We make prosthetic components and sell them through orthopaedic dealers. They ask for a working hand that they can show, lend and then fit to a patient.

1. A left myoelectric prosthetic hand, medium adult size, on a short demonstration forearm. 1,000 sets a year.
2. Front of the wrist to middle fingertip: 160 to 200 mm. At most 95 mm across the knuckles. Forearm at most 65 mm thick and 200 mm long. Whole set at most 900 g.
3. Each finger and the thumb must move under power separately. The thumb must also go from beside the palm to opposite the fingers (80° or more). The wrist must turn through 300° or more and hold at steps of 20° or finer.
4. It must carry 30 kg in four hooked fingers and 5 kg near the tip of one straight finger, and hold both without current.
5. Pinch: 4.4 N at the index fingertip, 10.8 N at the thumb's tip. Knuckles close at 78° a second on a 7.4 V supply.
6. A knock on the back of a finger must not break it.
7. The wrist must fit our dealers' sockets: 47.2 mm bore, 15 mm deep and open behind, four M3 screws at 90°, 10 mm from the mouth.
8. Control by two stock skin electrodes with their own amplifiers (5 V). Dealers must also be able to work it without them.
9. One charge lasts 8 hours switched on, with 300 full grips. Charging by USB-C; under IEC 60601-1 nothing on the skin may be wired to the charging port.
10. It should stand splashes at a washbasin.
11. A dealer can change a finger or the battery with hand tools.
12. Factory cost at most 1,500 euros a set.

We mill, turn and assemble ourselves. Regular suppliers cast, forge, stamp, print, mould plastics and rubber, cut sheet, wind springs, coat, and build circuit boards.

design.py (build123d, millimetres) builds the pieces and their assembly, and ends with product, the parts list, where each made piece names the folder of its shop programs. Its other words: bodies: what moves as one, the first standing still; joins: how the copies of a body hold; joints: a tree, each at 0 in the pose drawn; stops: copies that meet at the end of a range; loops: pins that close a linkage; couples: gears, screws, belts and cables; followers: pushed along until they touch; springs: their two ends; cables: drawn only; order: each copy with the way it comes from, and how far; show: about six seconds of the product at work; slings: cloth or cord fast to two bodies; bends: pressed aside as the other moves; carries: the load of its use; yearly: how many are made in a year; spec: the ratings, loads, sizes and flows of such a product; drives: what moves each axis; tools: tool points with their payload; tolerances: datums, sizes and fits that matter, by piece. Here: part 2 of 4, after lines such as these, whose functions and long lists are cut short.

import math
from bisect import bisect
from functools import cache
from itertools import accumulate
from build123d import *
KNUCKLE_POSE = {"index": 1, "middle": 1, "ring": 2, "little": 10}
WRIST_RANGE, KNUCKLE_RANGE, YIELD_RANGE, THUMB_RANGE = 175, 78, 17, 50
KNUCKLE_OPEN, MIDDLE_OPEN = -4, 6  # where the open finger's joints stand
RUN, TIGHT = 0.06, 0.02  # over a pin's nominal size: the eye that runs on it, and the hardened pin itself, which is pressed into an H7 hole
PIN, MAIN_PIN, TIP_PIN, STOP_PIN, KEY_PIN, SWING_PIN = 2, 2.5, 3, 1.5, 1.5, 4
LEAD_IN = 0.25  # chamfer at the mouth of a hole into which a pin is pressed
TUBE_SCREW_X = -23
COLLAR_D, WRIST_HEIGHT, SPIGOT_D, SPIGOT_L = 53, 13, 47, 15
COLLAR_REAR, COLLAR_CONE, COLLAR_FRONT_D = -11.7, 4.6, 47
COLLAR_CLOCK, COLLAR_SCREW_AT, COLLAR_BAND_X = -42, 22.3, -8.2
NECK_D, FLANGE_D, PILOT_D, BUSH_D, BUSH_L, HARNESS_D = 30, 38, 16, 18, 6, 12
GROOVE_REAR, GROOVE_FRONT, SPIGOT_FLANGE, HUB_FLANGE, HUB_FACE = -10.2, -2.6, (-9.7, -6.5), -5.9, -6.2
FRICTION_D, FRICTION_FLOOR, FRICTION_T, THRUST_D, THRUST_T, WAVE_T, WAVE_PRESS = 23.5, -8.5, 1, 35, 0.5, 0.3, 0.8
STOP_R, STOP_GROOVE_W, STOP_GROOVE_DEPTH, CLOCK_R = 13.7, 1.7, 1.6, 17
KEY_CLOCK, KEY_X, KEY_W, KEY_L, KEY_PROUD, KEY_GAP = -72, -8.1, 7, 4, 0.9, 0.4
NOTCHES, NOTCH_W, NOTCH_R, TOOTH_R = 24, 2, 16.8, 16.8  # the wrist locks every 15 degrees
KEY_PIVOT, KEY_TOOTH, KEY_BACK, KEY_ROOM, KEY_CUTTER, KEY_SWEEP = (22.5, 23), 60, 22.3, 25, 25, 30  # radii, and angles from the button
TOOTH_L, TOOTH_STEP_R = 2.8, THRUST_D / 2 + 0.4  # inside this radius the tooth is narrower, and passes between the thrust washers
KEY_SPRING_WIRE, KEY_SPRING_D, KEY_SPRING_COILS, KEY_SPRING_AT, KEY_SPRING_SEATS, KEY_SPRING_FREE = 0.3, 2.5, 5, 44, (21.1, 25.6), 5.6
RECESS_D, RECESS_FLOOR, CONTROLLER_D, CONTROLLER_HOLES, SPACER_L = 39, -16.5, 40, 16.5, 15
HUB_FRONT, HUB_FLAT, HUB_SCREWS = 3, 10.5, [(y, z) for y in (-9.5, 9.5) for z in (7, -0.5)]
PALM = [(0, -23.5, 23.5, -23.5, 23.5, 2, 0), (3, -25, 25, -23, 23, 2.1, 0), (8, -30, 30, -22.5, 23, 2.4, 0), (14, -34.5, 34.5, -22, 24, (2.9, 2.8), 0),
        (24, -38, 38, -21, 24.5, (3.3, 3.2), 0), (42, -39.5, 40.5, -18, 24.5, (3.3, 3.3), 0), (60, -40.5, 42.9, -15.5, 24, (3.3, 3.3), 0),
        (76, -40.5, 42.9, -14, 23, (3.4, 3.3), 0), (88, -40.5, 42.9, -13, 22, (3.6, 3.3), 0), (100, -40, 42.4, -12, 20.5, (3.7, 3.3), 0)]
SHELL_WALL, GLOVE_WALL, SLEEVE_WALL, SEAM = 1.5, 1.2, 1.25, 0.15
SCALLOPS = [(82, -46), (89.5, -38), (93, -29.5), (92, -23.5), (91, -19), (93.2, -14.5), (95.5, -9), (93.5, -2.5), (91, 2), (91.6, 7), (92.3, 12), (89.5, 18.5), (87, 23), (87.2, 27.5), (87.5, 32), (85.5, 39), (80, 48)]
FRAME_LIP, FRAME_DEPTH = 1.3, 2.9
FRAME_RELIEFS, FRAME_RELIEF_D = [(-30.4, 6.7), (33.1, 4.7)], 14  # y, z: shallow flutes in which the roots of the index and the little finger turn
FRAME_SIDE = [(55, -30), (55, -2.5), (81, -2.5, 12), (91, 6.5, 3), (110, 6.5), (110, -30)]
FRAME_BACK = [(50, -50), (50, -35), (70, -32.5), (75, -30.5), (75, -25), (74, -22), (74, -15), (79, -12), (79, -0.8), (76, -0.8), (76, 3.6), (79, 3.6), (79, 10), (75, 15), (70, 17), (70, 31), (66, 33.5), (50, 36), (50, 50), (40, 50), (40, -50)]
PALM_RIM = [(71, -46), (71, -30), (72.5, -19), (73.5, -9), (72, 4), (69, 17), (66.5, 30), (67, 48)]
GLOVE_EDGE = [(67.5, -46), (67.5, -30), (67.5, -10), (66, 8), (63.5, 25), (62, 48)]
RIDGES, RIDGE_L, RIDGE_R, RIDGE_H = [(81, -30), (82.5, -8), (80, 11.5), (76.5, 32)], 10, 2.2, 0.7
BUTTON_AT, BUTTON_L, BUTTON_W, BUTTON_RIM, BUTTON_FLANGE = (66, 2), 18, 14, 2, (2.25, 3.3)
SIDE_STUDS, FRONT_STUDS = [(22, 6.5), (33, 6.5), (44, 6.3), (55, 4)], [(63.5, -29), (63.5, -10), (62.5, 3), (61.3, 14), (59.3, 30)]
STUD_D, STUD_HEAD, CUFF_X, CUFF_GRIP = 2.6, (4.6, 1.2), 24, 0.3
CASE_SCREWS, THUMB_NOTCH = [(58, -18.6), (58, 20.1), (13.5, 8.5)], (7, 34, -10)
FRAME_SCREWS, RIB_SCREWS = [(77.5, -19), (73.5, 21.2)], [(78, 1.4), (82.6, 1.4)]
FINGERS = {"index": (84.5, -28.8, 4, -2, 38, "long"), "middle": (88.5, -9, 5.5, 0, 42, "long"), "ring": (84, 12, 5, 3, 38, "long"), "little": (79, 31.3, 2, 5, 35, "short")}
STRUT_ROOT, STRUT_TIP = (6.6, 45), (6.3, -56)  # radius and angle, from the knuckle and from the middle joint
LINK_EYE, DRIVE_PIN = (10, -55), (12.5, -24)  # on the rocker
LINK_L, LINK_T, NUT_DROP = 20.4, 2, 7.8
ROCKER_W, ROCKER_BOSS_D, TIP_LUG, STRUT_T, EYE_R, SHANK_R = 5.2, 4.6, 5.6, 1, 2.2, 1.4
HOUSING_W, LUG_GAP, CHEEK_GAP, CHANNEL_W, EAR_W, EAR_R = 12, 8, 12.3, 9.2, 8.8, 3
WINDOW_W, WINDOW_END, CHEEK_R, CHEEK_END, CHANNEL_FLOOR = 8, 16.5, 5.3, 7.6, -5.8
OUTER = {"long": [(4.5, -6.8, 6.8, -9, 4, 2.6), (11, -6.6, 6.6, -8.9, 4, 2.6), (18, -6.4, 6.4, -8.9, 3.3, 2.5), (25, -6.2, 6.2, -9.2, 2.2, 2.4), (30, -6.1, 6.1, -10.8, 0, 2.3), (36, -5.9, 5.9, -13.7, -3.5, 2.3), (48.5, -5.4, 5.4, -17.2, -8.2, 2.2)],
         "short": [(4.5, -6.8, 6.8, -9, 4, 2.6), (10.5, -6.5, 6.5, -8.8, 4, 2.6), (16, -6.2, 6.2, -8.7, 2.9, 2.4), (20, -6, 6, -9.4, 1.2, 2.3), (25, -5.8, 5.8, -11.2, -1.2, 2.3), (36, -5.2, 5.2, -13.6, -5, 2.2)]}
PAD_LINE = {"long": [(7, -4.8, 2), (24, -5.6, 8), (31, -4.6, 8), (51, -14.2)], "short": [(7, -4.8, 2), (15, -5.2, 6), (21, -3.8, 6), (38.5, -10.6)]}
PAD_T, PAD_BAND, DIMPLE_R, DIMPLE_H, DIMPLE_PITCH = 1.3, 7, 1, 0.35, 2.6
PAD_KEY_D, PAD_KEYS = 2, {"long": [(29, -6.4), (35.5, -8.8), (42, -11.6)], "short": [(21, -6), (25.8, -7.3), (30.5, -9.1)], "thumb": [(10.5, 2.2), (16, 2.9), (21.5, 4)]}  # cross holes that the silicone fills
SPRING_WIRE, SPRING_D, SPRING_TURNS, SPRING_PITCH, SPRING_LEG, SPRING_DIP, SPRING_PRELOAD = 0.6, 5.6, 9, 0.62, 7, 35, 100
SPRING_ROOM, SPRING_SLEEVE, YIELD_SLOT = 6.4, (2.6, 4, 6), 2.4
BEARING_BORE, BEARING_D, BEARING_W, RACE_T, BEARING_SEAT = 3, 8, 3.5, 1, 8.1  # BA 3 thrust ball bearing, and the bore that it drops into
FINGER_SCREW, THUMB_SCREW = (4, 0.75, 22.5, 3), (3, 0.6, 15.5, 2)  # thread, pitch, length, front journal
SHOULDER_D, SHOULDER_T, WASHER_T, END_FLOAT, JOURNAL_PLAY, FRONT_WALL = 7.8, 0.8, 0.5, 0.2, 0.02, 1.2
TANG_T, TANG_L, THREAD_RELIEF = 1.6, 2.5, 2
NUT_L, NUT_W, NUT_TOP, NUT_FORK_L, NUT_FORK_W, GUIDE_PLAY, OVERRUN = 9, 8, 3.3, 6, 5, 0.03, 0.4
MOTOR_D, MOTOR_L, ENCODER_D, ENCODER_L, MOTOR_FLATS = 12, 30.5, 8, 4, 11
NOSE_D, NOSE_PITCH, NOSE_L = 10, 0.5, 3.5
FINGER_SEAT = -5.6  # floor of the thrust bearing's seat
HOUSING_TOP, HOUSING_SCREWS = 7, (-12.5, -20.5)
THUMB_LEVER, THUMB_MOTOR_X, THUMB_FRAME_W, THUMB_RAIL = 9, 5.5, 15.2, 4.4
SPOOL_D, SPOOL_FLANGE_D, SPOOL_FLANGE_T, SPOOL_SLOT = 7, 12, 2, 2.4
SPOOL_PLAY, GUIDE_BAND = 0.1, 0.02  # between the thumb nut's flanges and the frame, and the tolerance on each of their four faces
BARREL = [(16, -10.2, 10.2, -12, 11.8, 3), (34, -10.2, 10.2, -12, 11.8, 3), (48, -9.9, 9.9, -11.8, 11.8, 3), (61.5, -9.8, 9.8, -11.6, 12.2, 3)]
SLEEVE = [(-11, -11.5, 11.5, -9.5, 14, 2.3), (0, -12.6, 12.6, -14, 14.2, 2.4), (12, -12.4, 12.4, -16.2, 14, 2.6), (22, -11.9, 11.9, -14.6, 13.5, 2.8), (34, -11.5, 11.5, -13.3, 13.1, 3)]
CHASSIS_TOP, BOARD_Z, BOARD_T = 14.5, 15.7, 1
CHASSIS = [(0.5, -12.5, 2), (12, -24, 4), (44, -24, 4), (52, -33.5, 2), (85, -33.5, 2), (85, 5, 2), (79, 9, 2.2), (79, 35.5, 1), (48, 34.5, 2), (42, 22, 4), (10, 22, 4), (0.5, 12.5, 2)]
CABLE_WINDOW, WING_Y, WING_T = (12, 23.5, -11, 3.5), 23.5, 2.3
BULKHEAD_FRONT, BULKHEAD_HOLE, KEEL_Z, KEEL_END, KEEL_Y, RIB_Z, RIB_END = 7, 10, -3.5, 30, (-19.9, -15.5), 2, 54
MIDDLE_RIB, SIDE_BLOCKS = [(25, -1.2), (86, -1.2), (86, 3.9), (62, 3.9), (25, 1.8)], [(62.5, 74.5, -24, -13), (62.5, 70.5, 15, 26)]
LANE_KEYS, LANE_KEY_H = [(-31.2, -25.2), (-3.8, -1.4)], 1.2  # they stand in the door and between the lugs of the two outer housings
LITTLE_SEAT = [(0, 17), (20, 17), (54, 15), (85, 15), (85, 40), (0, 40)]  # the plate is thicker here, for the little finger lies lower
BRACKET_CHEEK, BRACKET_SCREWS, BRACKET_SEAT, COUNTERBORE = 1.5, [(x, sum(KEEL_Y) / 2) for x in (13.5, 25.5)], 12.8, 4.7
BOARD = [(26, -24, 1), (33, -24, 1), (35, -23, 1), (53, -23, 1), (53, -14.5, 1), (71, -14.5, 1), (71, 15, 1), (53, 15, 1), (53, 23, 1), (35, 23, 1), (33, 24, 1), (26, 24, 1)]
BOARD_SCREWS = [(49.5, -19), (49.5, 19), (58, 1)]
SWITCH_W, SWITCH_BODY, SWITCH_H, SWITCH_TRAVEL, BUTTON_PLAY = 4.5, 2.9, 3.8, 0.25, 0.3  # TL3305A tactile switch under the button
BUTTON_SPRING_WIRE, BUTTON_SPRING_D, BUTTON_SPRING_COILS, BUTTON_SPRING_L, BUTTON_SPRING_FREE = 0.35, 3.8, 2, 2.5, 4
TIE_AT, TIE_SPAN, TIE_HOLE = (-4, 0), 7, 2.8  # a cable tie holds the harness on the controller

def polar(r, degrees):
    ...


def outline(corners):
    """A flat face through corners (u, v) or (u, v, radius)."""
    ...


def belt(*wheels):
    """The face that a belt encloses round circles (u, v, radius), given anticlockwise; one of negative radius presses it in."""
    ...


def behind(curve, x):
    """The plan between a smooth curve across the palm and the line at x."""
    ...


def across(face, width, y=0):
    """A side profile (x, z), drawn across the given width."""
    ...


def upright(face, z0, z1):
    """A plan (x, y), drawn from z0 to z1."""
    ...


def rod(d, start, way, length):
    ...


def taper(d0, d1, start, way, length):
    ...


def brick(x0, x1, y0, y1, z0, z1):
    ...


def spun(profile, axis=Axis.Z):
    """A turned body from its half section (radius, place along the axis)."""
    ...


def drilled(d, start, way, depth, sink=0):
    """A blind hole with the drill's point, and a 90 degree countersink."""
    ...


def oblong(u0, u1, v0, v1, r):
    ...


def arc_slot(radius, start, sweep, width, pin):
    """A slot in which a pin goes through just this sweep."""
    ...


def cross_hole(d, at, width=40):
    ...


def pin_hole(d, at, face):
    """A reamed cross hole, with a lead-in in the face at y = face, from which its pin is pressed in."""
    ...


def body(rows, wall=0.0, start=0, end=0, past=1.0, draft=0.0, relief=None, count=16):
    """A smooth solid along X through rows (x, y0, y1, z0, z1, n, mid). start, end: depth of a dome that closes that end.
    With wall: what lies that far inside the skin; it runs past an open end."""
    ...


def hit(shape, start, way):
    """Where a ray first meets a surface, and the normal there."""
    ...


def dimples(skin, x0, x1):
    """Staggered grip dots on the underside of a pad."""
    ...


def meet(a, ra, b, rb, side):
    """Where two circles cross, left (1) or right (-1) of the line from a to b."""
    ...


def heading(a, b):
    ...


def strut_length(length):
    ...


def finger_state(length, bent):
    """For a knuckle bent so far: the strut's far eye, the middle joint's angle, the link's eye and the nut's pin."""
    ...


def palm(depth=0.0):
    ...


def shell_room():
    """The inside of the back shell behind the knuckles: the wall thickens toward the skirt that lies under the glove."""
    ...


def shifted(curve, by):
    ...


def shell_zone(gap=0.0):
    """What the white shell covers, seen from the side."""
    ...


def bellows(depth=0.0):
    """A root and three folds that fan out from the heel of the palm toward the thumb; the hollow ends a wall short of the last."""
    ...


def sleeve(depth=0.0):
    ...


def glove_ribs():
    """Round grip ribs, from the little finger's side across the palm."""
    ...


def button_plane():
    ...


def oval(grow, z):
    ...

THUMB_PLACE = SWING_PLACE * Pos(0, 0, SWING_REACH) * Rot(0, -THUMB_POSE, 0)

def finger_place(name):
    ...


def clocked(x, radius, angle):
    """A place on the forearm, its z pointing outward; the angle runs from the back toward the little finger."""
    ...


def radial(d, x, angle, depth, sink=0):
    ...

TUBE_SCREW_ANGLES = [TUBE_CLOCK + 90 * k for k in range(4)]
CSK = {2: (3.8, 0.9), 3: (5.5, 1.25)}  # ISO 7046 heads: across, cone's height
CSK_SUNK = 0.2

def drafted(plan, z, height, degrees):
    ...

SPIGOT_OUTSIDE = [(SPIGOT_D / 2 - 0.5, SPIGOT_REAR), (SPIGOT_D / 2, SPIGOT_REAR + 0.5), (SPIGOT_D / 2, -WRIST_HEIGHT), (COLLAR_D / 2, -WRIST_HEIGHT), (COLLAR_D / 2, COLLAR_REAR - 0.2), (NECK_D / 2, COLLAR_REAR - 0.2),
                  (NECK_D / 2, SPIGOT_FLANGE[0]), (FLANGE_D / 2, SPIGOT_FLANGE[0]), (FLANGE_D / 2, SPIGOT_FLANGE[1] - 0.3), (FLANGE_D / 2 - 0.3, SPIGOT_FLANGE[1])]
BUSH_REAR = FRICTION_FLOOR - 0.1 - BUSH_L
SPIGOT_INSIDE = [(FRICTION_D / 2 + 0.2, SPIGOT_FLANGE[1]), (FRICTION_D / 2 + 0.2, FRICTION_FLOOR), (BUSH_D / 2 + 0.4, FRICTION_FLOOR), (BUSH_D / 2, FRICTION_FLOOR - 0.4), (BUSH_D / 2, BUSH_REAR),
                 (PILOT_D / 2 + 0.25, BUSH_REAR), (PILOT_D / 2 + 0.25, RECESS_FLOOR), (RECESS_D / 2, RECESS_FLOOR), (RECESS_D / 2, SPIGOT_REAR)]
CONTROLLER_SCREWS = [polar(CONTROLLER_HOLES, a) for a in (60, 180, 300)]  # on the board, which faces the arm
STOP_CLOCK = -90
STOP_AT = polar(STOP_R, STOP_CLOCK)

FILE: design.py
def make_wrist_spigot():
    with BuildPart() as spigot:
        add(spun(SPIGOT_OUTSIDE + SPIGOT_INSIDE, Axis.X))
        add([radial(3, TUBE_SCREW_X, a, 10.5) for a in TUBE_SCREW_ANGLES], mode=Mode.SUBTRACT)
        add([rod(2, (RECESS_FLOOR, -x, y), (1, 0, 0), COLLAR_REAR - RECESS_FLOOR) for x, y in CONTROLLER_SCREWS], mode=Mode.SUBTRACT)
        with BuildSketch(Plane.YZ.offset(SPIGOT_FLANGE[1])):
            add(arc_slot(STOP_R, STOP_CLOCK - WRIST_RANGE, 2 * WRIST_RANGE, STOP_GROOVE_W, STOP_PIN + TIGHT))  # the hub's stop pin runs here
        extrude(amount=-STOP_GROOVE_DEPTH, mode=Mode.SUBTRACT)
        with BuildSketch(Plane.YZ.offset(SPIGOT_FLANGE[1])):
            with PolarLocations(NOTCH_R + NOTCH_W, NOTCHES, 90 - KEY_CLOCK):
                SlotCenterToCenter(2 * NOTCH_W, NOTCH_W)  # the key's tooth drops into one of these
        extrude(amount=SPIGOT_FLANGE[0] - SPIGOT_FLANGE[1], mode=Mode.SUBTRACT)
    return spigot.part


def make_controller_board():
    with BuildPart() as board:
        with BuildSketch():
            Circle(CONTROLLER_D / 2)
            with Locations(*CONTROLLER_SCREWS):
                Circle(1.1, mode=Mode.SUBTRACT)
            with Locations(*((TIE_AT[0] + side * TIE_SPAN / 2, TIE_AT[1]) for side in (-1, 1))):
                Circle(TIE_HOLE / 2, mode=Mode.SUBTRACT)
        extrude(amount=BOARD_T)
    return board.part


def make_cable_tie():
    """Round the board's web and the harness under it."""
    half = TIE_SPAN / 2 - 0.4
    with BuildPart() as tie:
        add(across(oblong(-half - 0.8, half + 0.8, -2.4, BOARD_T + 0.8, 1) - oblong(-half, half, -1.6, BOARD_T, 0.2), 1.8))
        add(brick(-1.7, 1.7, -1.7, 1.7, BOARD_T, BOARD_T + 2.8))
    return tie.part


def make_ring(bore, outside, thickness):
    with BuildPart() as washer:
        with BuildSketch():
            Circle(outside / 2)
            Circle(bore / 2, mode=Mode.SUBTRACT)
        extrude(amount=thickness)
    return washer.part


def make_friction_washer():
    return make_ring(PILOT_D + 0.4, FRICTION_D, FRICTION_T)


def make_wave_spring():
    """Three waves, drawn free between the friction washer and the hub. Pressed, their 55 N take up the wrist's end play and steady it while it is unlocked."""
    swing = (HUB_FACE - FRICTION_FLOOR - FRICTION_T + WAVE_PRESS - WAVE_T) / 2
    rims = [Edge.make_spline([(*polar(d / 2, a), swing * (1 + math.cos(math.radians(3 * a))) - WAVE_PRESS / 2) for a in range(0, 360, 10)], periodic=True, parameters=list(range(37))) for d in (PILOT_D + 0.6, FRICTION_D)]
    with BuildPart() as spring:
        add(Solid.extrude(Face.make_surface_from_curves(*rims), (0, 0, WAVE_T)))
    return spring.part


def make_thrust_washer():
    """One lies on each side of the spigot's flange, and the two bear the hand's tilting moment. Split, so that it opens over the flange."""
    with BuildPart() as washer:
        add(make_ring(NECK_D + 0.4, THRUST_D, THRUST_T))
        with Locations((NECK_D / 2, 0)):
            Box(10, 1, 2, mode=Mode.SUBTRACT)
    return washer.part


HUB_PILOT, HUB_RAMP = BUSH_REAR + 0.3, (2.2, 1.3)  # the ramp draws the wave spring together as the collar's halves close on it
HUB_OUTSIDE = [((PILOT_D - RUN) / 2 - 0.4, HUB_PILOT), ((PILOT_D - RUN) / 2, HUB_PILOT + 0.4), ((PILOT_D - RUN) / 2, HUB_FACE), (NECK_D / 2, HUB_FACE), (NECK_D / 2, HUB_FLANGE), (FLANGE_D / 2, HUB_FLANGE),
               (FLANGE_D / 2, GROOVE_FRONT - HUB_RAMP[1]), (FLANGE_D / 2 - HUB_RAMP[0], GROOVE_FRONT), (NECK_D / 2, GROOVE_FRONT), (NECK_D / 2, HUB_FRONT - 0.3), (NECK_D / 2 - 0.3, HUB_FRONT)]
HUB_INSIDE = [(HARNESS_D / 2 + 0.5, HUB_FRONT), (HARNESS_D / 2, HUB_FRONT - 0.5), (HARNESS_D / 2, HUB_PILOT + 0.5), (HARNESS_D / 2 + 0.5, HUB_PILOT)]
HUB_LEDGE, HUB_SCREW_DEPTH, STOP_PIN_DEPTH = 0.2, 7.6, 4
CLOCK_AT = polar(CLOCK_R, -90 - COLLAR_CLOCK)  # this pin stands in a slot of the lower collar, which so turns with the hub


def make_wrist_hub():
    with BuildPart() as hub:
        add(spun(HUB_OUTSIDE + HUB_INSIDE, Axis.X))
        add(brick(HUB_LEDGE, 20, -30, 30, HUB_FLAT, 30), mode=Mode.SUBTRACT)  # clocks the chassis
        add([drilled(3, (HUB_FRONT, *at), (-1, 0, 0), HUB_SCREW_DEPTH) for at in HUB_SCREWS], mode=Mode.SUBTRACT)
        add([drilled(STOP_PIN, (HUB_FACE, *STOP_AT), (1, 0, 0), STOP_PIN_DEPTH, STOP_PIN + 2 * LEAD_IN), drilled(PIN, (HUB_FLANGE, *CLOCK_AT), (1, 0, 0), 5, PIN + 2 * LEAD_IN)], mode=Mode.SUBTRACT)
    return hub.part


def make_harness_grommet():
    """Axis z. Pushed into the hub's bore, it grips the harness on the hand's side of its loop."""
    with BuildPart() as grommet:
        add(spun([(1.7, -1), (HARNESS_D / 2 + 1, -1), (HARNESS_D / 2 + 1, 0), (HARNESS_D / 2 + 0.15, 0), (HARNESS_D / 2 + 0.15, 4), (HARNESS_D / 2 - 0.5, 5), (1.7, 5)]))
    return grommet.part


COLLAR_OUTSIDE = [(COLLAR_D / 2 - 0.3, COLLAR_REAR), (COLLAR_D / 2, COLLAR_REAR + 0.3), (COLLAR_D / 2, -COLLAR_CONE), (COLLAR_FRONT_D / 2, 0)]
COLLAR_INSIDE = [(NECK_D / 2 + 0.05, 0), (NECK_D / 2 + 0.05, GROOVE_FRONT), (FLANGE_D / 2 + 0.15, GROOVE_FRONT), (FLANGE_D / 2 + 0.15, GROOVE_REAR),
                 (NECK_D / 2 + 0.65, GROOVE_REAR), (NECK_D / 2 + 0.15, GROOVE_REAR - 0.5), (NECK_D / 2 + 0.15, COLLAR_REAR)]
COLLAR_SEAT, COLLAR_TRIM = 5, 8


def collar_half():
    """The halves butt, and shut the flanges of hub and spigot in one groove."""
    with BuildPart() as half:
        add(spun(COLLAR_OUTSIDE + COLLAR_INSIDE, Axis.X))
        split(bisect_by=Plane.XY)
    return half.part


def round_arm(r, angle):
    """A place (y, z) seen along the arm; the angle runs from z toward y."""
    return polar(r, 90 - angle)


def on_tooth(aside, r):
    """A place (y, z) so far out along the key's tooth, and so far beside its middle, away from the pivot."""
    return tuple(a + b for a, b in zip(round_arm(r, KEY_TOOTH), round_arm(aside, KEY_TOOTH + 90)))


# The key is a lever inside the collar; z runs out through its button. Pressed, it turns until its heel meets the collar.
TOOTH_FLANK = NOTCH_W / 2 - 0.05
KEY_HEEL = on_tooth(TOOTH_FLANK, KEY_BACK)
KEY_AXIS = round_arm(*KEY_PIVOT)
KEY_TURN = round(heading(KEY_AXIS, meet((0, 0), KEY_ROOM, KEY_AXIS, math.dist(KEY_AXIS, KEY_HEEL), -1)) - heading(KEY_AXIS, KEY_HEEL), 1)
KEY_WINDOW = KEY_X - KEY_L / 2 - KEY_GAP, KEY_X + KEY_L / 2 + KEY_GAP, -KEY_W / 2 - KEY_GAP - 1, KEY_W / 2 + KEY_GAP
KEY_POCKET = KEY_X - KEY_L / 2 - 0.1, KEY_X + KEY_L / 2 + 0.1
KEY_SPRING_HOLE, KEY_PIN_DEPTH = KEY_SPRING_D + 0.2, 8.8


def key_pocket():
    """Swept by a disc cutter."""
    with BuildPart() as pocket:
        with BuildSketch(Plane.YZ.offset(KEY_POCKET[0])):
            Circle(KEY_ROOM)
            add(outline([(0, 0), round_arm(COLLAR_D, KEY_SWEEP), round_arm(COLLAR_D, -KEY_SWEEP)]), mode=Mode.INTERSECT)
            with Locations(*(round_arm(KEY_ROOM - KEY_CUTTER / 2, side * KEY_SWEEP) for side in (-1, 1))):
                Circle(KEY_CUTTER / 2)
        extrude(amount=KEY_POCKET[1] - KEY_POCKET[0])
    return pocket.part


def make_upper_collar():
    key = clocked(0, 0, KEY_CLOCK - COLLAR_CLOCK)
    with BuildPart() as collar:
        add(collar_half())
        for side in (-1, 1):
            add(rod(2.7, (COLLAR_BAND_X, side * COLLAR_SCREW_AT, 0), (0, 0, 1), 30), mode=Mode.SUBTRACT)
            add(rod(5, (COLLAR_BAND_X, side * COLLAR_SCREW_AT, COLLAR_SEAT), (0, 0, 1), 30), mode=Mode.SUBTRACT)
            add(brick(COLLAR_BAND_X - 2.1, COLLAR_BAND_X + 2.1, *sorted((side * COLLAR_SCREW_AT, side * 30)), COLLAR_TRIM, 30), mode=Mode.SUBTRACT)  # no feather edge
        add([key_pocket(), key * upright(oblong(*KEY_WINDOW, 1.05), KEY_BACK - 0.5, 30)], mode=Mode.SUBTRACT)
        add(key * drilled(KEY_PIN, (COLLAR_REAR, *KEY_AXIS), (1, 0, 0), KEY_PIN_DEPTH, KEY_PIN + 2 * LEAD_IN), mode=Mode.SUBTRACT)
        add(key * rod(KEY_SPRING_HOLE, (KEY_X, 0, 0), (0, *round_arm(1, KEY_SPRING_AT)), KEY_SPRING_SEATS[1]), mode=Mode.SUBTRACT)
    return collar.part


CLOCK_SLOT = GROOVE_FRONT - 0.5, CLOCK_R + PIN / 2 + 0.3  # where its cut starts, in the groove, and its end


def make_lower_collar():
    with BuildPart() as collar:
        add(collar_half())
        add([drilled(2.5, (COLLAR_BAND_X, side * COLLAR_SCREW_AT, 0), (0, 0, 1), 7.5) for side in (-1, 1)], mode=Mode.SUBTRACT)
        with BuildSketch(Plane.YZ.offset(CLOCK_SLOT[0])):
            SlotOverall(2 * CLOCK_SLOT[1], PIN + RUN, rotation=90)
        extrude(amount=-CLOCK_SLOT[0], mode=Mode.SUBTRACT)
    return collar.part


def make_wrist_key():
    """The wrist's lock. Its spring holds the tooth 2.2 mm deep in a notch of the spigot; 1.8 mm on the button lifts it out. The notch's flanks push along the lever, so that no load opens it."""
    half, top, root, pivot = KEY_W / 2, COLLAR_D / 2 + KEY_PROUD, FLANGE_D / 2 + 1.1, KEY_PIVOT[1]
    with BuildPart() as key:
        with BuildSketch(Plane.YZ.offset(KEY_X - KEY_L / 2)):
            add(outline([(-half, top, 0.6), (-half, KEY_BACK - 0.4, 0.6), (*round_arm(root + 0.5, 12), 8), (*round_arm(root - 0.5, pivot), 4), (*round_arm(root - 0.6, 35), 8), (*round_arm(root - 0.7, KEY_SPRING_AT + 3), 2),
                         (*on_tooth(-TOOTH_FLANK, root + 0.5), 1.05), (*on_tooth(-TOOTH_FLANK, TOOTH_R), 0.2), (*on_tooth(TOOTH_FLANK, TOOTH_R), 0.2), KEY_HEEL,
                         (*round_arm(KEY_BACK + 1.2, KEY_SPRING_AT), 8), (*round_arm(KEY_ROOM, pivot + 1), 6), round_arm(KEY_ROOM - 0.02, 12), (half, KEY_ROOM - 1.4, 1.05), (half, top, 0.6)]))
            with Locations(KEY_AXIS):
                Circle((KEY_PIN + RUN) / 2, mode=Mode.SUBTRACT)
        extrude(amount=KEY_L)
        add([clocked(KEY_X, 0, KEY_TOOTH) * brick(*sorted((side * TOOTH_L / 2, side * KEY_L)), -NOTCH_W, NOTCH_W, 0, TOOTH_STEP_R) for side in (-1, 1)], mode=Mode.SUBTRACT)
        add(drilled(KEY_SPRING_HOLE, (KEY_X, *round_arm(KEY_ROOM, KEY_SPRING_AT)), (0, *round_arm(-1, KEY_SPRING_AT)), KEY_ROOM - KEY_SPRING_SEATS[0]), mode=Mode.SUBTRACT)
    return key.part


def make_key_spring():
    return make_ring(KEY_SPRING_D - 2 * KEY_SPRING_WIRE, KEY_SPRING_D, KEY_SPRING_SEATS[1] - KEY_SPRING_SEATS[0])


# ---------------------------------------------------------------- palm
def lane(name, x0, x1, play, z0, z1):
    return finger_place(name) * brick(x0, x1, -HOUSING_W / 2 - play, HOUSING_W / 2 + play, z0, z1)


def wing_top(name):
    return FINGERS[name][2] + HOUSING_TOP + WING_T


def housing_screw_places():
    return [Pos(0, 0, (wing_top(name) if name in ("index", "little") else CHASSIS_TOP) - FINGERS[name][2]) * finger_place(name) * Pos(x, 0, 0) for name in FINGERS for x in HOUSING_SCREWS]


FINGER_SHOULDER = FINGER_SEAT - BEARING_W - FINGER_SCREW[2]  # where the lead screw starts
FINGER_NOSE = FINGER_SHOULDER - SHOULDER_T - END_FLOAT - WASHER_T  # the face of the motor's nose
HOUSING_REAR = FINGER_NOSE - NOSE_L
BOARD_SCREW_DEPTH = 5.4


def chassis_ribs():
    """A bulkhead on the hub's face, from which ribs run forward between the motors; the deep one carries the thumb."""
    (outer, inner), corner = KEEL_Y, 13.2
    left = lambda end: [(HUB_FRONT, outer), (end, outer, 1), (end, inner, 1), (BULKHEAD_FRONT - inner - corner, inner, 2.2), (BULKHEAD_FRONT, -corner, 2.2)]
    right = [(BULKHEAD_FRONT, corner, 2.2), (BULKHEAD_FRONT + 2, corner + 2, 2.2), (RIB_END, 18.2, 1), (RIB_END, 21.2, 1), (HUB_FRONT, 18)]
    with BuildPart() as ribs:
        add(upright(outline([*left(KEEL_END), (BULKHEAD_FRONT, corner), (HUB_FRONT, corner)]), KEEL_Z, RIB_Z))
        add([upright(plan, RIB_Z, CHASSIS_TOP) for plan in (outline(left(RIB_END) + right), outline(MIDDLE_RIB), *(oblong(*block, 0) for block in SIDE_BLOCKS))])
        add(upright(outline(CHASSIS), KEEL_Z, CHASSIS_TOP), mode=Mode.INTERSECT)
    return ribs.part


def make_chassis():
    """The section modulus is 390 mm3 at the cable window, and 200 where the outer ribs end: the 10 N m of 30 kg in the hooked fingers make 50 N/mm2 at most."""
    with BuildPart() as chassis:
        add(upright(outline(CHASSIS), HUB_FLAT, CHASSIS_TOP))
        add(chassis_ribs())
        add(upright(outline(LITTLE_SEAT) & outline(CHASSIS), FINGERS["little"][2] + HOUSING_TOP, HUB_FLAT))
        add([rod(d, (*at, HUB_FLAT), (0, 0, -1), 2) for at, d in ((CASE_SCREWS[1], 7.1), (FRAME_SCREWS[1], COUNTERBORE))], mode=Mode.SUBTRACT)
        add([lane(name, HOUSING_REAR - 2 - MOTOR_L * (name in ("middle", "ring")), 10, 0.1, -10, HOUSING_TOP) for name in FINGERS], mode=Mode.SUBTRACT)
        add([finger_place(name) * upright(oblong(*key, GUIDE_PLAY - width / 2, width / 2 - GUIDE_PLAY, 1), HOUSING_TOP - LANE_KEY_H, HOUSING_TOP + 1)
             for name in ("index", "little") for key, width in zip(LANE_KEYS, (2 * NUT_DOOR[3], LUG_GAP))])
        add([brick(45, 90, -50, -WING_Y, wing_top("index"), 30), brick(40, 90, WING_Y + 1.5, 50, wing_top("little"), 30)], mode=Mode.SUBTRACT)  # lower under the shell's sides
        add(upright(oblong(*CABLE_WINDOW, 3), 0, 20), mode=Mode.SUBTRACT)
        add([rod(4.6, (*at, CHASSIS_TOP), (0, 0, 1), BOARD_Z - CHASSIS_TOP) for at in BOARD_SCREWS])
        add([drilled(2, (*at, BOARD_Z), (0, 0, -1), BOARD_SCREW_DEPTH) for at in BOARD_SCREWS], mode=Mode.SUBTRACT)
        add([rod(2.4, (*at, 0), (0, 0, 1), 20) for at in CASE_SCREWS + FRAME_SCREWS + RIB_SCREWS], mode=Mode.SUBTRACT)
        add([rod(d, (*at, z), (0, 0, 1), 20) for at in BRACKET_SCREWS for d, z in ((2.7, KEEL_Z), (COUNTERBORE, BRACKET_SEAT))], mode=Mode.SUBTRACT)
        add([drilled(2.2, place.position, (0, 0, -1), 5, CSK[2][0] + 2 * CSK_SUNK) for place in housing_screw_places()], mode=Mode.SUBTRACT)
        add([rod(3.2, (HUB_FRONT, *at), (1, 0, 0), BULKHEAD_FRONT - HUB_FRONT) for at in HUB_SCREWS], mode=Mode.SUBTRACT)
        add(upright(oblong(0, BULKHEAD_FRONT + 1, -BULKHEAD_HOLE / 2, BULKHEAD_HOLE / 2, 0), KEEL_Z, RIB_Z + 2), mode=Mode.SUBTRACT)  # way for the harness
    return chassis.part


def make_motor_board():
    with BuildPart() as board:
        with BuildSketch():
            add(outline(BOARD))
            with Locations(*BOARD_SCREWS):
                Circle(1.1, mode=Mode.SUBTRACT)
        extrude(amount=BOARD_T)
    return board.part


def make_tactile_switch():
    with BuildPart() as switch:
        Box(SWITCH_W, SWITCH_W, SWITCH_BODY, align=(Align.CENTER, Align.CENTER, Align.MIN))
        add(rod(2.5, (0, 0, 0.6), (0, 0, 1), SWITCH_H), mode=Mode.SUBTRACT)
    return switch.part


def make_switch_plunger():
    with BuildPart() as plunger:
        with BuildSketch(Plane.XY.offset(SWITCH_H)):
            Circle(1.2)
        extrude(amount=0.6 + SWITCH_TRAVEL - SWITCH_H)
    return plunger.part


def shell_plan(grow=0.0):
    return upright(behind(shifted(SCALLOPS, grow), -5), -40, 40)


def glove_plan(grow=0.0):
    return upright(behind(shifted(GLOVE_EDGE, grow), -5), -40, 40)


def case_rear():
    """Cuts the rear of both half shells with draft."""
    return across(outline([(0.6, 0), (1.3, 40), (-9, 40), (-9, -40), (1.3, -40)]), 100)


def button_hole(grow=0.0):
    return Solid.make_loft([Pos(*BUTTON_AT) * oval(grow + 0.1, 18), Pos(*BUTTON_AT) * oval(grow + 0.3, 28)])


SKIRT_EDGE = 0.3  # both half shells end this far from the widest line


@cache
def shell_outside():
    with BuildPart() as skirt:  # lies under the glove
        add(palm(GLOVE_WALL + 0.05))
        add([brick(-9, 120, -60, 60, -40, SKIRT_EDGE), case_rear()], mode=Mode.SUBTRACT)
        add(glove_plan(-SEAM), mode=Mode.INTERSECT)
    with BuildPart() as skin:
        add(palm())
        for at in RIDGES:
            point, normal = hit(palm(), (*at, 40), (0, 0, -1))
            bead = spun([(0, -RIDGE_L / 2 - 0.6), (RIDGE_R, -RIDGE_L / 2 - 0.6, RIDGE_R - 0.01), (RIDGE_R, RIDGE_L / 2 + 0.6, RIDGE_R - 0.01), (0, RIDGE_L / 2 + 0.6)], Axis.X)
            add(Plane(origin=point - normal * (RIDGE_R - RIDGE_H), x_dir=Vector(0, 1, 0).cross(normal), z_dir=normal) * bead)
        add(button_plane() * Solid.make_loft([oval(BUTTON_RIM + 1.6, -1), oval(BUTTON_RIM - 0.7, 0.55)]))
        add(shell_zone(), mode=Mode.INTERSECT)
        add(shell_plan(), mode=Mode.INTERSECT)
        add(skirt.part)
    return skin.part


@cache
def shell_inside():
    with BuildPart() as room:
        add(palm(SHELL_WALL) - glove_plan(-SEAM))
        add(shell_room() & glove_plan(-SEAM))
        for at in CASE_SCREWS:
            top = hit(shell_room(), (*at, 40), (0, 0, -1))[0].Z
            add(taper(4.3, 4.6, (*at, CHASSIS_TOP), (0, 0, 1), top + 1.5 - CHASSIS_TOP) - taper(1.8, 1.7, (*at, CHASSIS_TOP), (0, 0, 1), top - 0.2 - CHASSIS_TOP), mode=Mode.SUBTRACT)
    return room.part


def stud_rays(side):
    """Where each of the glove's studs comes from, and its way into the back shell's skirt (side 1 or -1) or the palm shell (0)."""
    return [((x, 60 * side, z), (0, -side, 0)) for x, z in SIDE_STUDS] if side else [((x, y, -40), (0, 0, 1)) for x, y in FRONT_STUDS]


def stud_holes(side):
    return [rod(STUD_D + 0.2, hit(palm(), start, way)[0], way, 4.5) for start, way in stud_rays(side)]


def make_back_shell():
    with BuildPart() as shell:
        add(shell_outside())
        add(shell_inside(), mode=Mode.SUBTRACT)
        add([button_hole(), *stud_holes(1), *stud_holes(-1)], mode=Mode.SUBTRACT)
    return shell.part


BUTTON_SPRING_Z = BOARD_Z + BOARD_T + SWITCH_BODY


def make_button_spring():
    """Stands on the switch's case and holds the button's flange against the shell."""
    return make_ring(BUTTON_SPRING_D - 2 * BUTTON_SPRING_WIRE, BUTTON_SPRING_D, BUTTON_SPRING_L)


def make_button():
    """An oval cap whose flange lies under the shell. Its sleeve slides on the tactile switch's case, and its stem ends just clear of the plunger. Spring and switch together ask 6 N."""
    face, at, stem, seat = button_plane(), Pos(*BUTTON_AT), BOARD_Z + BOARD_T + SWITCH_H + BUTTON_PLAY, BUTTON_SPRING_Z + BUTTON_SPRING_L
    under = lambda depth: face * brick(-20, 20, -20, 20, -10, -depth)
    with BuildPart() as button:
        add(Solid.make_loft([at * oval(0, 19), at * oval(-0.15, 27)]) & (under(-0.45) - under(2.7)))
        add(upright(Face(at * oval(0.8, 0)), 15, 30) & (under(BUTTON_FLANGE[0]) - under(BUTTON_FLANGE[1])))
        add(Solid.make_loft([at * oval(-1.2, 18), at * oval(-1.4, 26)]) & under(1.05), mode=Mode.SUBTRACT)
        add([taper(d, d + 0.2, (*BUTTON_AT, z), (0, 0, 1), face.origin.Z - 0.5 - z) for d, z in ((2.2, stem), (BUTTON_SPRING_D + 0.2, seat))])
        guide, foot = SWITCH_W / 2 + 0.2, BUTTON_SPRING_Z - 1.6
        add(at * (drafted(oblong(-guide - 1, guide + 1, -guide - 1, guide + 1, 1.2), foot, face.origin.Z - 0.5 - foot, -0.6) - drafted(oblong(-guide, guide, -guide, guide, 0.3), foot, 6, 0.6)))
    return button.part


CASE_BOSS_FLOOR = 1.5


def case_boss(at):
    return taper(7, 6.3, (*at, HUB_FLAT - 34), (0, 0, 1), 34)


def case_bore(at):
    return taper(5.1, 4.4, (*at, HUB_FLAT - CASE_BOSS_FLOOR - 34), (0, 0, 1), 34)


def thumb_notch():
    x0, x1, y = THUMB_NOTCH
    return Solid.extrude_taper(Pos(0, 0, -30) * outline([(x0, -50), (x1, -50), (x1, y, 8), (x0, y, 8)]), (0, 0, 35), 1)

def make_palm_shell():
    with BuildPart() as shell:
        add(palm(GLOVE_WALL + 0.05))
        add(palm(GLOVE_WALL + SHELL_WALL).cut(*map(case_boss, CASE_SCREWS)), mode=Mode.SUBTRACT)
        add([brick(-9, 120, -60, 60, HUB_FLAT, 40), brick(-9, 120, -60, 60, -SKIRT_EDGE, 40).cut(*map(lambda at: rod(7.2, (*at, -1), (0, 0, 1), 20), CASE_SCREWS)), case_rear(), thumb_notch()], mode=Mode.SUBTRACT)
        add(glove_plan(-SEAM), mode=Mode.INTERSECT)
        add([*map(case_bore, CASE_SCREWS), *stud_holes(0), *(rod(2.4, (*at, 0), (0, 0, 1), 20) for at in CASE_SCREWS)], mode=Mode.SUBTRACT)
    return shell.part


def frame_inside():
    with BuildPart() as room:
        add(palm(FRAME_DEPTH))
        add([rod(FRAME_RELIEF_D, (0, *at), (1, 0, 0), PALM[-1][0]) for at in FRAME_RELIEFS])
        add([brick(x - 3, 110, y - 2.2, y + 2.2, CHASSIS_TOP, 30) for x, y in FRAME_SCREWS + RIB_SCREWS[:1]], mode=Mode.SUBTRACT)
    return room.part


def frame_outside():
    with BuildPart() as rebate:
        add(shell_zone(SEAM) & shell_plan(SEAM))
        add(palm(SHELL_WALL + 0.1), mode=Mode.SUBTRACT)
    with BuildPart() as frame:
        add(palm() & shell_plan(FRAME_LIP + SEAM))
        add(glove_plan(), mode=Mode.SUBTRACT)
        add(across(outline(FRAME_SIDE), 120) - upright(behind(PALM_RIM, 0), -40, 40), mode=Mode.SUBTRACT)
        add(upright(outline(FRAME_BACK), 8, 40), mode=Mode.SUBTRACT)
        add(rebate.part, mode=Mode.SUBTRACT)
    return frame.part


def make_knuckle_frame():
    """A hoop round the roots of the fingers: the palm's bright rim, and the scalloped lip under the shell's edge."""
    with BuildPart() as frame:
        add(frame_outside())
        add(frame_inside(), mode=Mode.SUBTRACT)
        add([rod(2, (*at, CHASSIS_TOP), (0, 0, 1), 10) for at in FRAME_SCREWS + RIB_SCREWS], mode=Mode.SUBTRACT)
    return frame.part


@cache
def glove_outside():
    with BuildPart() as glove:
        add(palm())
        add(glove_ribs())
        add(bellows())
        add(upright(behind(shifted(GLOVE_EDGE, -0.05), -5), -40, 40) + brick(-5, 50, -60, 0, -50, 0), mode=Mode.INTERSECT)
        add([shell_zone(0.05), rod(COLLAR_D + 4, (-5, 0, 0), (1, 0, 0), 5.3)], mode=Mode.SUBTRACT)
        add(THUMB_PLACE * sleeve())
    return glove.part


def glove_studs():
    """Mushrooms that button into both shells, and hold the glove's open edges."""
    studs, (head, height) = [], STUD_HEAD
    for side in (1, -1, 0):
        for start, way in stud_rays(side):
            skin, (wall, normal) = hit(palm(), start, way)[0], hit(shell_room() if side else palm(GLOVE_WALL + SHELL_WALL), start, way)
            root = skin + Vector(way) * 0.7
            studs.append(rod(STUD_D, root, way, (wall - root).length + 0.6) + taper(head, STUD_D + 0.4, wall - normal * 0.1, -normal, height + 0.1))
    return studs


def thumb_hollow():
    """The cuff is smaller than the thumb's barrel, and grips it."""
    return THUMB_PLACE * ((sleeve(SLEEVE_WALL) - brick(CUFF_X, 50, -20, 20, -20, 20)) + (body(BARREL, CUFF_GRIP) & brick(CUFF_X, SLEEVE[-1][0] + 8, -20, 20, -20, 20)))


def palm_hollow(tight=0.0):
    return (palm(GLOVE_WALL + tight) + bellows(GLOVE_WALL + 0.2 + tight)) - glove_studs()


def make_glove():
    """Palm, bellows and thumb boot are one skin."""
    with BuildPart() as glove:
        add(glove_outside())
        add(palm_hollow(), mode=Mode.SUBTRACT)
        add(thumb_hollow(), mode=Mode.SUBTRACT)
    return glove.part


# ---------------------------------------------------------------- linear drive
NOSE_TAP, NOSE_CORE, NOSE_SINK = NOSE_L + 2 * NOSE_PITCH, NOSE_L + 3.6 * NOSE_PITCH, NOSE_D + 0.3  # the tap's lead runs out beyond the motor's nose


def drive_bores(nose, seat):
    """Along x: the motor's thread with its lead-in, and the drill's cone, which leads the bearing into its bore."""
    back, along = (nose - NOSE_L, 0, 0), (1, 0, 0)
    return [taper(NOSE_SINK, NOSE_D - 1, back, along, (NOSE_SINK - NOSE_D + 1) / 2), rod(NOSE_D, back, along, NOSE_TAP), drilled(NOSE_D - NOSE_PITCH, back, along, NOSE_CORE), rod(BEARING_SEAT, back, along, seat - back[0])]


def lug_gap(x, width, way):
    """The fork's gap from x onward, with the cutter's corners."""
    return upright(outline([(x, -width / 2, 1.6), (x + way * 60, -width / 2), (x + way * 60, width / 2), (x, width / 2, 1.6)]), -20, 20)


GUIDE = FINGER_NOSE + 0.3, FINGER_SEAT - BEARING_W + 1.1, -NUT_TOP - GUIDE_PLAY, NUT_TOP + GUIDE_PLAY  # the window in which the nut's head slides
NUT_STOP = round(finger_state(FINGERS["index"][4], KNUCKLE_OPEN)[3][0] + NUT_FORK_L / 2 + OVERRUN, 1)
FORK_WAY = GUIDE[0], NUT_STOP, -NUT_FORK_W / 2 - 0.1, NUT_FORK_W / 2 + 0.1
NUT_DOOR = GUIDE[0], GUIDE[0] + NUT_L + 0.2, -NUT_W / 2 - 0.1, NUT_W / 2 + 0.1


def make_drive_housing():
    """Carries the knuckle pin, the struts' pin and one linear drive. Roof and floor take the nut's tilt off the screw.
    
    The end of the floor's slot is only the home mark. The controller seeks it at a tenth of the speed and a third of the current, and in use stops the nut short of it."""
    anchor = polar(*STRUT_ROOT)
    with BuildPart() as housing:
        with BuildSketch(Plane.XZ):
            add(belt((HOUSING_REAR + 0.5, -5.7, 0.5), (-14, -4.2, 2), (-5, -2.6, 2), (0, 0, 3.3), (*anchor, HOUSING_TOP - anchor[1]), (HOUSING_REAR + 0.5, HOUSING_TOP - 0.5, 0.5)))
        extrude(amount=HOUSING_W / 2, both=True)
        add(lug_gap(FINGER_SEAT + FRONT_WALL, LUG_GAP, 1), mode=Mode.SUBTRACT)
        add([across(oblong(*GUIDE, 1.55), 2 * HOUSING_W), upright(oblong(*FORK_WAY, 1.1), -10, 0), upright(oblong(*NUT_DOOR, 1.6), GUIDE[2], 10)], mode=Mode.SUBTRACT)
        add([*drive_bores(FINGER_NOSE, FINGER_SEAT), rod(FINGER_SCREW[3], (FINGER_SEAT, 0, 0), (1, 0, 0), FRONT_WALL)], mode=Mode.SUBTRACT)
        add([cross_hole(MAIN_PIN + RUN, (0, 0)), pin_hole(PIN, anchor, HOUSING_W / 2)], mode=Mode.SUBTRACT)
        add([rod(2, (x, 0, 0), (0, 0, 1), 10) for x in HOUSING_SCREWS], mode=Mode.SUBTRACT)
    return housing.part


# A finger's screw pushes forward on its bearing and a thumb's back on it; a bronze washer at the other end takes the light thrust of opening.
# The end float is wide enough never to close at the sum of the tolerances, and a finger's spring takes it up.
SCREW_ENDS = {FINGER_SCREW: (END_FLOAT + WASHER_T, BEARING_W), THUMB_SCREW: (BEARING_W, END_FLOAT + WASHER_T)}  # what lies behind the shoulder, and ahead of the thread


def screw_profile(screw, stock=0.0):
    """From the tang to the front journal; stock is left on both journals for grinding."""
    (d, pitch, length, journal), (behind_it, ahead) = screw, SCREW_ENDS[screw]
    r, neck, back, nose = d / 2, d / 2 - 0.7 * pitch, (BEARING_BORE - JOURNAL_PLAY) / 2 + stock, (journal - JOURNAL_PLAY) / 2 + stock
    rear, front = -SHOULDER_T - behind_it - TANG_L, length + ahead + FRONT_WALL - 0.1
    return [(0, rear), (back, rear), (back, -SHOULDER_T), (SHOULDER_D / 2, -SHOULDER_T), (SHOULDER_D / 2, 0), (neck, 0), (neck, THREAD_RELIEF), (r, THREAD_RELIEF),
            (r, length - 0.1), (r - 0.1, length), (nose, length), (nose, front - 0.3), (nose - 0.3, front), (0, front)]


def make_lead_screw(screw=FINGER_SCREW):
    """Axis z, from the shoulder; the tang sits in the socket of the gearmotor's shaft."""
    profile = screw_profile(screw)
    with BuildPart() as part:
        add(spun(profile))
        add([brick(-3, 3, *sorted((side * TANG_T / 2, side * 3)), -10, profile[0][1] + TANG_L - 0.1) for side in (-1, 1)], mode=Mode.SUBTRACT)
    return part.part


def make_thumb_lead_screw():
    return make_lead_screw(THUMB_SCREW)


def make_shaft_washer():
    """The thrust bearing's turning half, with its balls and cage; the housing washer lies on z = 0."""
    r = BEARING_D / 2
    with BuildPart() as washer:
        add(spun([(r - 2.1, RACE_T), (r - 0.5, RACE_T), (r - 0.5, BEARING_W - RACE_T), (r - 0.1, BEARING_W - RACE_T), (r - 0.1, BEARING_W), (BEARING_BORE / 2, BEARING_W), (BEARING_BORE / 2, BEARING_W - RACE_T), (r - 2.1, BEARING_W - RACE_T)]))
    return washer.part


NUT_END, FORK_DEPTH = NUT_DROP + 2.3, 4.9


def make_drive_nut():
    """Its head slides in the housing; its fork hangs through the floor."""
    with BuildPart() as nut:
        with BuildSketch():
            RectangleRounded(NUT_L, NUT_W, 1.6)
        extrude(amount=NUT_TOP, both=True)
        with BuildSketch():
            RectangleRounded(NUT_FORK_L, NUT_FORK_W, 1.1)
        extrude(amount=-NUT_END)
        with Locations((0, 0, -NUT_END)):
            Box(2 * NUT_L, LINK_T + 0.2, 2 * FORK_DEPTH, mode=Mode.SUBTRACT)
        add([pin_hole(PIN, (0, -NUT_DROP), NUT_FORK_W / 2), drilled(FINGER_SCREW[0], (-NUT_L / 2, 0, 0), (1, 0, 0), 2 * NUT_L, FINGER_SCREW[0] + 0.4)], mode=Mode.SUBTRACT)
    return nut.part


SPOOL_FACE = THUMB_RAIL + SPOOL_PLAY / 2
SPOOL_END = [(SPOOL_D / 2 - 0.8, NUT_END), (SPOOL_D / 2, NUT_END - 0.8), (SPOOL_D / 2, SPOOL_FACE + SPOOL_FLANGE_T), (SPOOL_FLANGE_D / 2, SPOOL_FACE + SPOOL_FLANGE_T), (SPOOL_FLANGE_D / 2, SPOOL_FACE), (SPOOL_D / 2, SPOOL_FACE)]


def make_thumb_nut():
    """A spool with a fork at each end. It goes into the frame's slot edgewise, and after a quarter turn its flanges ride on both faces."""
    with BuildPart() as nut:
        add(spun([(0, NUT_END), *SPOOL_END, *((r, -z) for r, z in reversed(SPOOL_END)), (0, -NUT_END)]))
        for side in (-1, 1):
            add(brick(*sorted((side * SPOOL_D / 2, side * SPOOL_D)), -SPOOL_D, SPOOL_D, -NUT_END, NUT_END), mode=Mode.SUBTRACT)
            with Locations((0, 0, side * NUT_END)):
                Box(2 * SPOOL_D, SPOOL_SLOT, 2 * FORK_DEPTH, mode=Mode.SUBTRACT)
            add(cross_hole(PIN, (0, side * NUT_DROP)), mode=Mode.SUBTRACT)
        add(rod(THUMB_SCREW[0], (-SPOOL_D, 0, 0), (1, 0, 0), 2 * SPOOL_D), mode=Mode.SUBTRACT)
    return nut.part


def make_gearmotor():
    """Axis z; the nose's face is z = 0. Behind it lie 15 mm of planetary gearhead with flats for a spanner, 15 mm of coreless motor, and the encoder."""
    r, rear = MOTOR_D / 2, -NOSE_L - MOTOR_L
    with BuildPart() as motor:
        add(spun([(0, rear), (ENCODER_D / 2, rear), (ENCODER_D / 2, rear + ENCODER_L), (r, rear + ENCODER_L), (r, -NOSE_L - 0.2), (r - 0.2, -NOSE_L), (NOSE_D / 2, -NOSE_L), (NOSE_D / 2, -0.3), (NOSE_D / 2 - 0.3, 0),
                  (2.8, 0), (2.8, -3), (2.5, -3), (2.5, -8), (0, -8)]))
        add([brick(*sorted((side * MOTOR_FLATS / 2, side * r)), -r, r, -NOSE_L - 6, -NOSE_L - 2) for side in (-1, 1)], mode=Mode.SUBTRACT)
    return motor.part


def make_gearmotor_shaft():
    """Its socket pilots the screw's tang, and the bell mouth finds it."""
    half = (TANG_T + RUN) / 2
    socket = outline([(-half, -TANG_L - 0.4), (half, -TANG_L - 0.4), (half, -1), (half + 0.7, 0), (-half - 0.7, 0), (-half, -1)])
    with BuildPart() as shaft:
        add(rod(4.96, (0, 0, -7.98), (0, 0, 1), 7.68))
        add(across(socket, 6).rotate(Axis.Z, 90) & (rod(BEARING_BORE + RUN, (0, 0, -4), (0, 0, 1), 4) + taper(BEARING_BORE, BEARING_BORE + 1.4, (0, 0, -1), (0, 0, 1), 1)), mode=Mode.SUBTRACT)
    return shaft.part


# ---------------------------------------------------------------- fingers
def link_outline(length, shank):
    """Two eyes on a waisted shank."""
    with BuildSketch() as shape:
        with Locations((0, 0), (length, 0)):
            Circle(EYE_R)
        with Locations((length / 2, 0)):
            Rectangle(length, 2 * shank)
        fillet([v for v in shape.vertices() if abs(abs(v.Y) - shank) < 1e-6], 2)
    return shape.sketch


def make_link(length, thickness, shank, eyes):
    with BuildPart() as link:
        with BuildSketch():
            add(link_outline(length, shank))
            for x, d in zip((0, length), eyes):
                with Locations((x, 0)):
                    Circle(d / 2, mode=Mode.SUBTRACT)
        extrude(amount=thickness)
    return link.part


def make_strut(length=FINGERS["index"][4]):
    return make_link(strut_length(length), STRUT_T, SHANK_R, (PIN + RUN, PIN))


def make_long_strut():
    return make_strut(FINGERS["middle"][4])


def make_short_strut():
    return make_strut(FINGERS["little"][4])


def make_drive_link():
    return make_link(LINK_L, LINK_T, SHANK_R, (PIN + RUN, PIN + RUN))


ROCKER_HUB = LUG_GAP - 0.1
ROCKER_SLOT = 5  # the fork starts this far below the knuckle pin
ROCKER_PINS = [(0, -LINK_EYE[0]), polar(DRIVE_PIN[0], DRIVE_PIN[1] - LINK_EYE[1] - 90)]


def make_rocker():
    """The drive link pulls its fork; its cross pin pushes the end of the inner segment's arc slots. Its bosses fill the housing's gap and keep it clear of the struts."""
    with BuildPart() as rocker:
        with BuildSketch(Plane.XZ):
            add(belt((0, 0, 3.8), (-2.5, -5.8, -2.2), (*ROCKER_PINS[0], 2.4), (*ROCKER_PINS[1], 2.4)))  # the hollow clears the housing
        extrude(amount=ROCKER_W / 2, both=True)
        add(cross_hole(ROCKER_BOSS_D, (0, 0), ROCKER_HUB))
        add(brick(-10, 20, -LINK_T / 2 - 0.1, LINK_T / 2 + 0.1, -20, -ROCKER_SLOT), mode=Mode.SUBTRACT)
        add([cross_hole(MAIN_PIN + RUN, (0, 0)), *(pin_hole(PIN, at, ROCKER_W / 2) for at in ROCKER_PINS)], mode=Mode.SUBTRACT)
    return rocker.part


def inner_skin(length):
    return body([(-6, -7.6, 7.6, -8.5, 8.5, 3.8), (2, -7.6, 7.6, -9, 8.4, 3.8), (11, -7.4, 7.4, -9, 7.6, 3.3), (length - 16, -6.4, 6.4, -9, 5.9, 2.8), (length - 8, -6.7, 6.7, -9, 5.1, 2.9), (length + 4, -6.8, 6.8, -8, 5.4, 3.6)])


def inner_channel(length):
    """The room for housing, rocker, struts and spring; it narrows toward the middle joint."""
    ceiling = (SPRING_D + SPRING_WIRE) / 2
    with BuildPart() as room:
        add(brick(-30, CHEEK_END, -CHEEK_GAP / 2, CHEEK_GAP / 2, -15, 15))
        add(across(outline([(0, -15), (WINDOW_END, -15), (WINDOW_END, CHANNEL_FLOOR), (length + 8, CHANNEL_FLOOR), (length + 8, ceiling), (length - 15, ceiling), (WINDOW_END, 3.6), (WINDOW_END - 2, 4.4), (0, 4.4)]), CHANNEL_W))
        add(upright(outline([(0, -WINDOW_W / 2), (WINDOW_END, -WINDOW_W / 2, 1), (WINDOW_END, WINDOW_W / 2, 1), (0, WINDOW_W / 2)]), 0, 15))
    return room.part


def inner_blank(length):
    side = [(-CHEEK_R, -CHEEK_R, CHEEK_R - 0.01), (CHEEK_END - 2, -CHEEK_R, 2), (CHEEK_END + 3.5, -12), (length - 15, -12), (length - 10.5, -4, 4), (length - 4, -EAR_R, 3), (length + EAR_R, -EAR_R, EAR_R - 0.01),
            (length + EAR_R, 2.6, 2.59), (length - 4.2, 2.6), (length - 5, 12), (CHEEK_END + 1, 12), (CHEEK_END - 0.2, CHEEK_R, 1), (-CHEEK_R, CHEEK_R, CHEEK_R - 0.01)]
    with BuildPart() as segment:
        add(inner_skin(length))
        add(across(outline(side), 30), mode=Mode.INTERSECT)
        add(inner_channel(length), mode=Mode.SUBTRACT)
        add(across(arc_slot(*DRIVE_PIN, YIELD_RANGE, YIELD_SLOT, PIN + TIGHT), 30), mode=Mode.SUBTRACT)  # lets a blow fold the finger, and stops the pin short of the struts
    return segment.part


def inner_side(length, x):
    """How far the cheek stands out at a pivot."""
    return round(hit(inner_skin(length), (x, 20, 0), (0, -1, 0))[0].Y, 2)


def make_inner_segment(length=FINGERS["index"][4]):
    with BuildPart() as segment:
        add(inner_blank(length))
        add([pin_hole(MAIN_PIN, (x, 0), inner_side(length, x)) for x in (0, length)], mode=Mode.SUBTRACT)
    return segment.part


def make_long_inner_segment():
    return make_inner_segment(FINGERS["middle"][4])


def make_short_inner_segment():
    return make_inner_segment(FINGERS["little"][4])


@cache
def outer_skin(kind, depth=0.0):
    return body(OUTER[kind], depth, end=7, past=0, count=24)


def outer_back(kind):
    """Where the metal shows, seen from the side."""
    line = PAD_LINE[kind]
    return across(outline([(PAD_BAND, 10), *line, (line[-1][0], 10)]), 30)


def outer_lugs():
    with BuildPart() as lugs:
        add(across(belt((0, 0, EAR_R - 0.3), (7, -1.2, 1.6)), EAR_W))
        add(across(belt((*polar(*STRUT_TIP), 2.4), (10, -5.2, 2), (6, -2, 1.5)), TIP_LUG))
    return lugs.part


def spring_room():
    return brick(-20, 3.3, -SPRING_ROOM / 2, SPRING_ROOM / 2, -3.2, 10)


def strut_rooms(to=4.3):
    return [brick(-20, 6.4, *sorted((side * TIP_LUG / 2, side * to)), -12, -2.8) for side in (-1, 1)]


def pad_keys(kind):
    return [cross_hole(PAD_KEY_D, at) for at in PAD_KEYS[kind]]


def outer_core(kind):
    """The pad's seat is left bare of paint and primed, and the silicone closes through three cross holes in it."""
    with BuildPart() as core:
        add(outer_skin(kind, PAD_T))
        add(pad_keys(kind), mode=Mode.SUBTRACT)
        add(strut_rooms(8), mode=Mode.SUBTRACT)
        add(outer_lugs())
        add(spring_room(), mode=Mode.SUBTRACT)
    return core.part


SPRING_HALF, LEG_HOLE = (SPRING_TURNS + 0.1) * SPRING_PITCH / 2, 0.8
LEG_START = (polar(SPRING_D / 2, 90 - SPRING_DIP)[0], SPRING_HALF, polar(SPRING_D / 2, 90 - SPRING_DIP)[1])
LEG_WAY = (polar(1, -SPRING_DIP)[0], 0, polar(1, -SPRING_DIP)[1])


@cache
def outer_blank(kind):
    with BuildPart() as segment:
        add(outer_skin(kind) & outer_back(kind))
        add(outer_core(kind))
    return segment.part


def make_outer_segment(kind="long"):
    with BuildPart() as segment:
        add(outer_blank(kind))
        add([cross_hole(MAIN_PIN + RUN, (0, 0)), cross_hole(PIN + RUN, polar(*STRUT_TIP), TIP_LUG)], mode=Mode.SUBTRACT)
        add(drilled(LEG_HOLE, LEG_START, LEG_WAY, SPRING_LEG + 0.5), mode=Mode.SUBTRACT)  # takes the spring's leg
    return segment.part


def make_short_outer_segment():
    return make_outer_segment("short")


@cache
def pad_skin(kind):
    end = OUTER[kind][-1][0]
    with BuildPart() as skin:
        add(outer_skin(kind))
        add(dimples(outer_skin(kind), end - 18, end - 4))
        add(upright(outline([(0, -4.3), (9.5, -4.3, 3), (9.5, 4.3, 3), (0, 4.3)]), -15, -2.8), mode=Mode.SUBTRACT)  # leaves the lug bare
    return skin.part


def make_finger_pad(kind="long"):
    with BuildPart() as pad:
        add(pad_skin(kind))
        add(outer_back(kind), mode=Mode.SUBTRACT)
        add(outer_core(kind), mode=Mode.SUBTRACT)
    return pad.part


def make_short_finger_pad():
    return make_finger_pad("short")


SPRING_FREE = 360 * SPRING_TURNS + SPRING_DIP + MIDDLE_OPEN - SPRING_PRELOAD


def spring_wrap(name):
    """Degrees that the wire is wound round the middle pin, as it sits."""
    return 360 * SPRING_TURNS + SPRING_DIP + round(finger_state(FINGERS[name][4], KNUCKLE_POSE[name])[1])


def make_finger_spring(name="ring"):
    """In the outer segment's frame: one leg in its hole, the other under the inner segment's back. It gives 14 N mm open and 26 shut, and so works between 740 and 1340 N/mm2."""
    plane = Plane(origin=(0, SPRING_HALF, 0), x_dir=(LEG_START[0], 0, LEG_START[2]), z_dir=(0, -1, 0))
    coil = plane * Edge.make_helix(SPRING_PITCH, SPRING_PITCH * spring_wrap(name) / 360, SPRING_D / 2)
    legs = [(coil @ end, Vector((coil % end).X, 0, (coil % end).Z) * (2 * end - 1)) for end in (0, 1)]
    path = Wire([Edge.make_line(legs[0][0] + legs[0][1].normalized() * SPRING_LEG, coil @ 0), coil, Edge.make_line(coil @ 1, legs[1][0] + legs[1][1].normalized() * SPRING_LEG)])
    with BuildPart() as spring:
        with BuildSketch(Plane(origin=path @ 0, z_dir=path % 0)):
            Circle(SPRING_WIRE / 2)
        sweep(path=path)
    return spring.part


def make_little_finger_spring():
    return make_finger_spring("little")
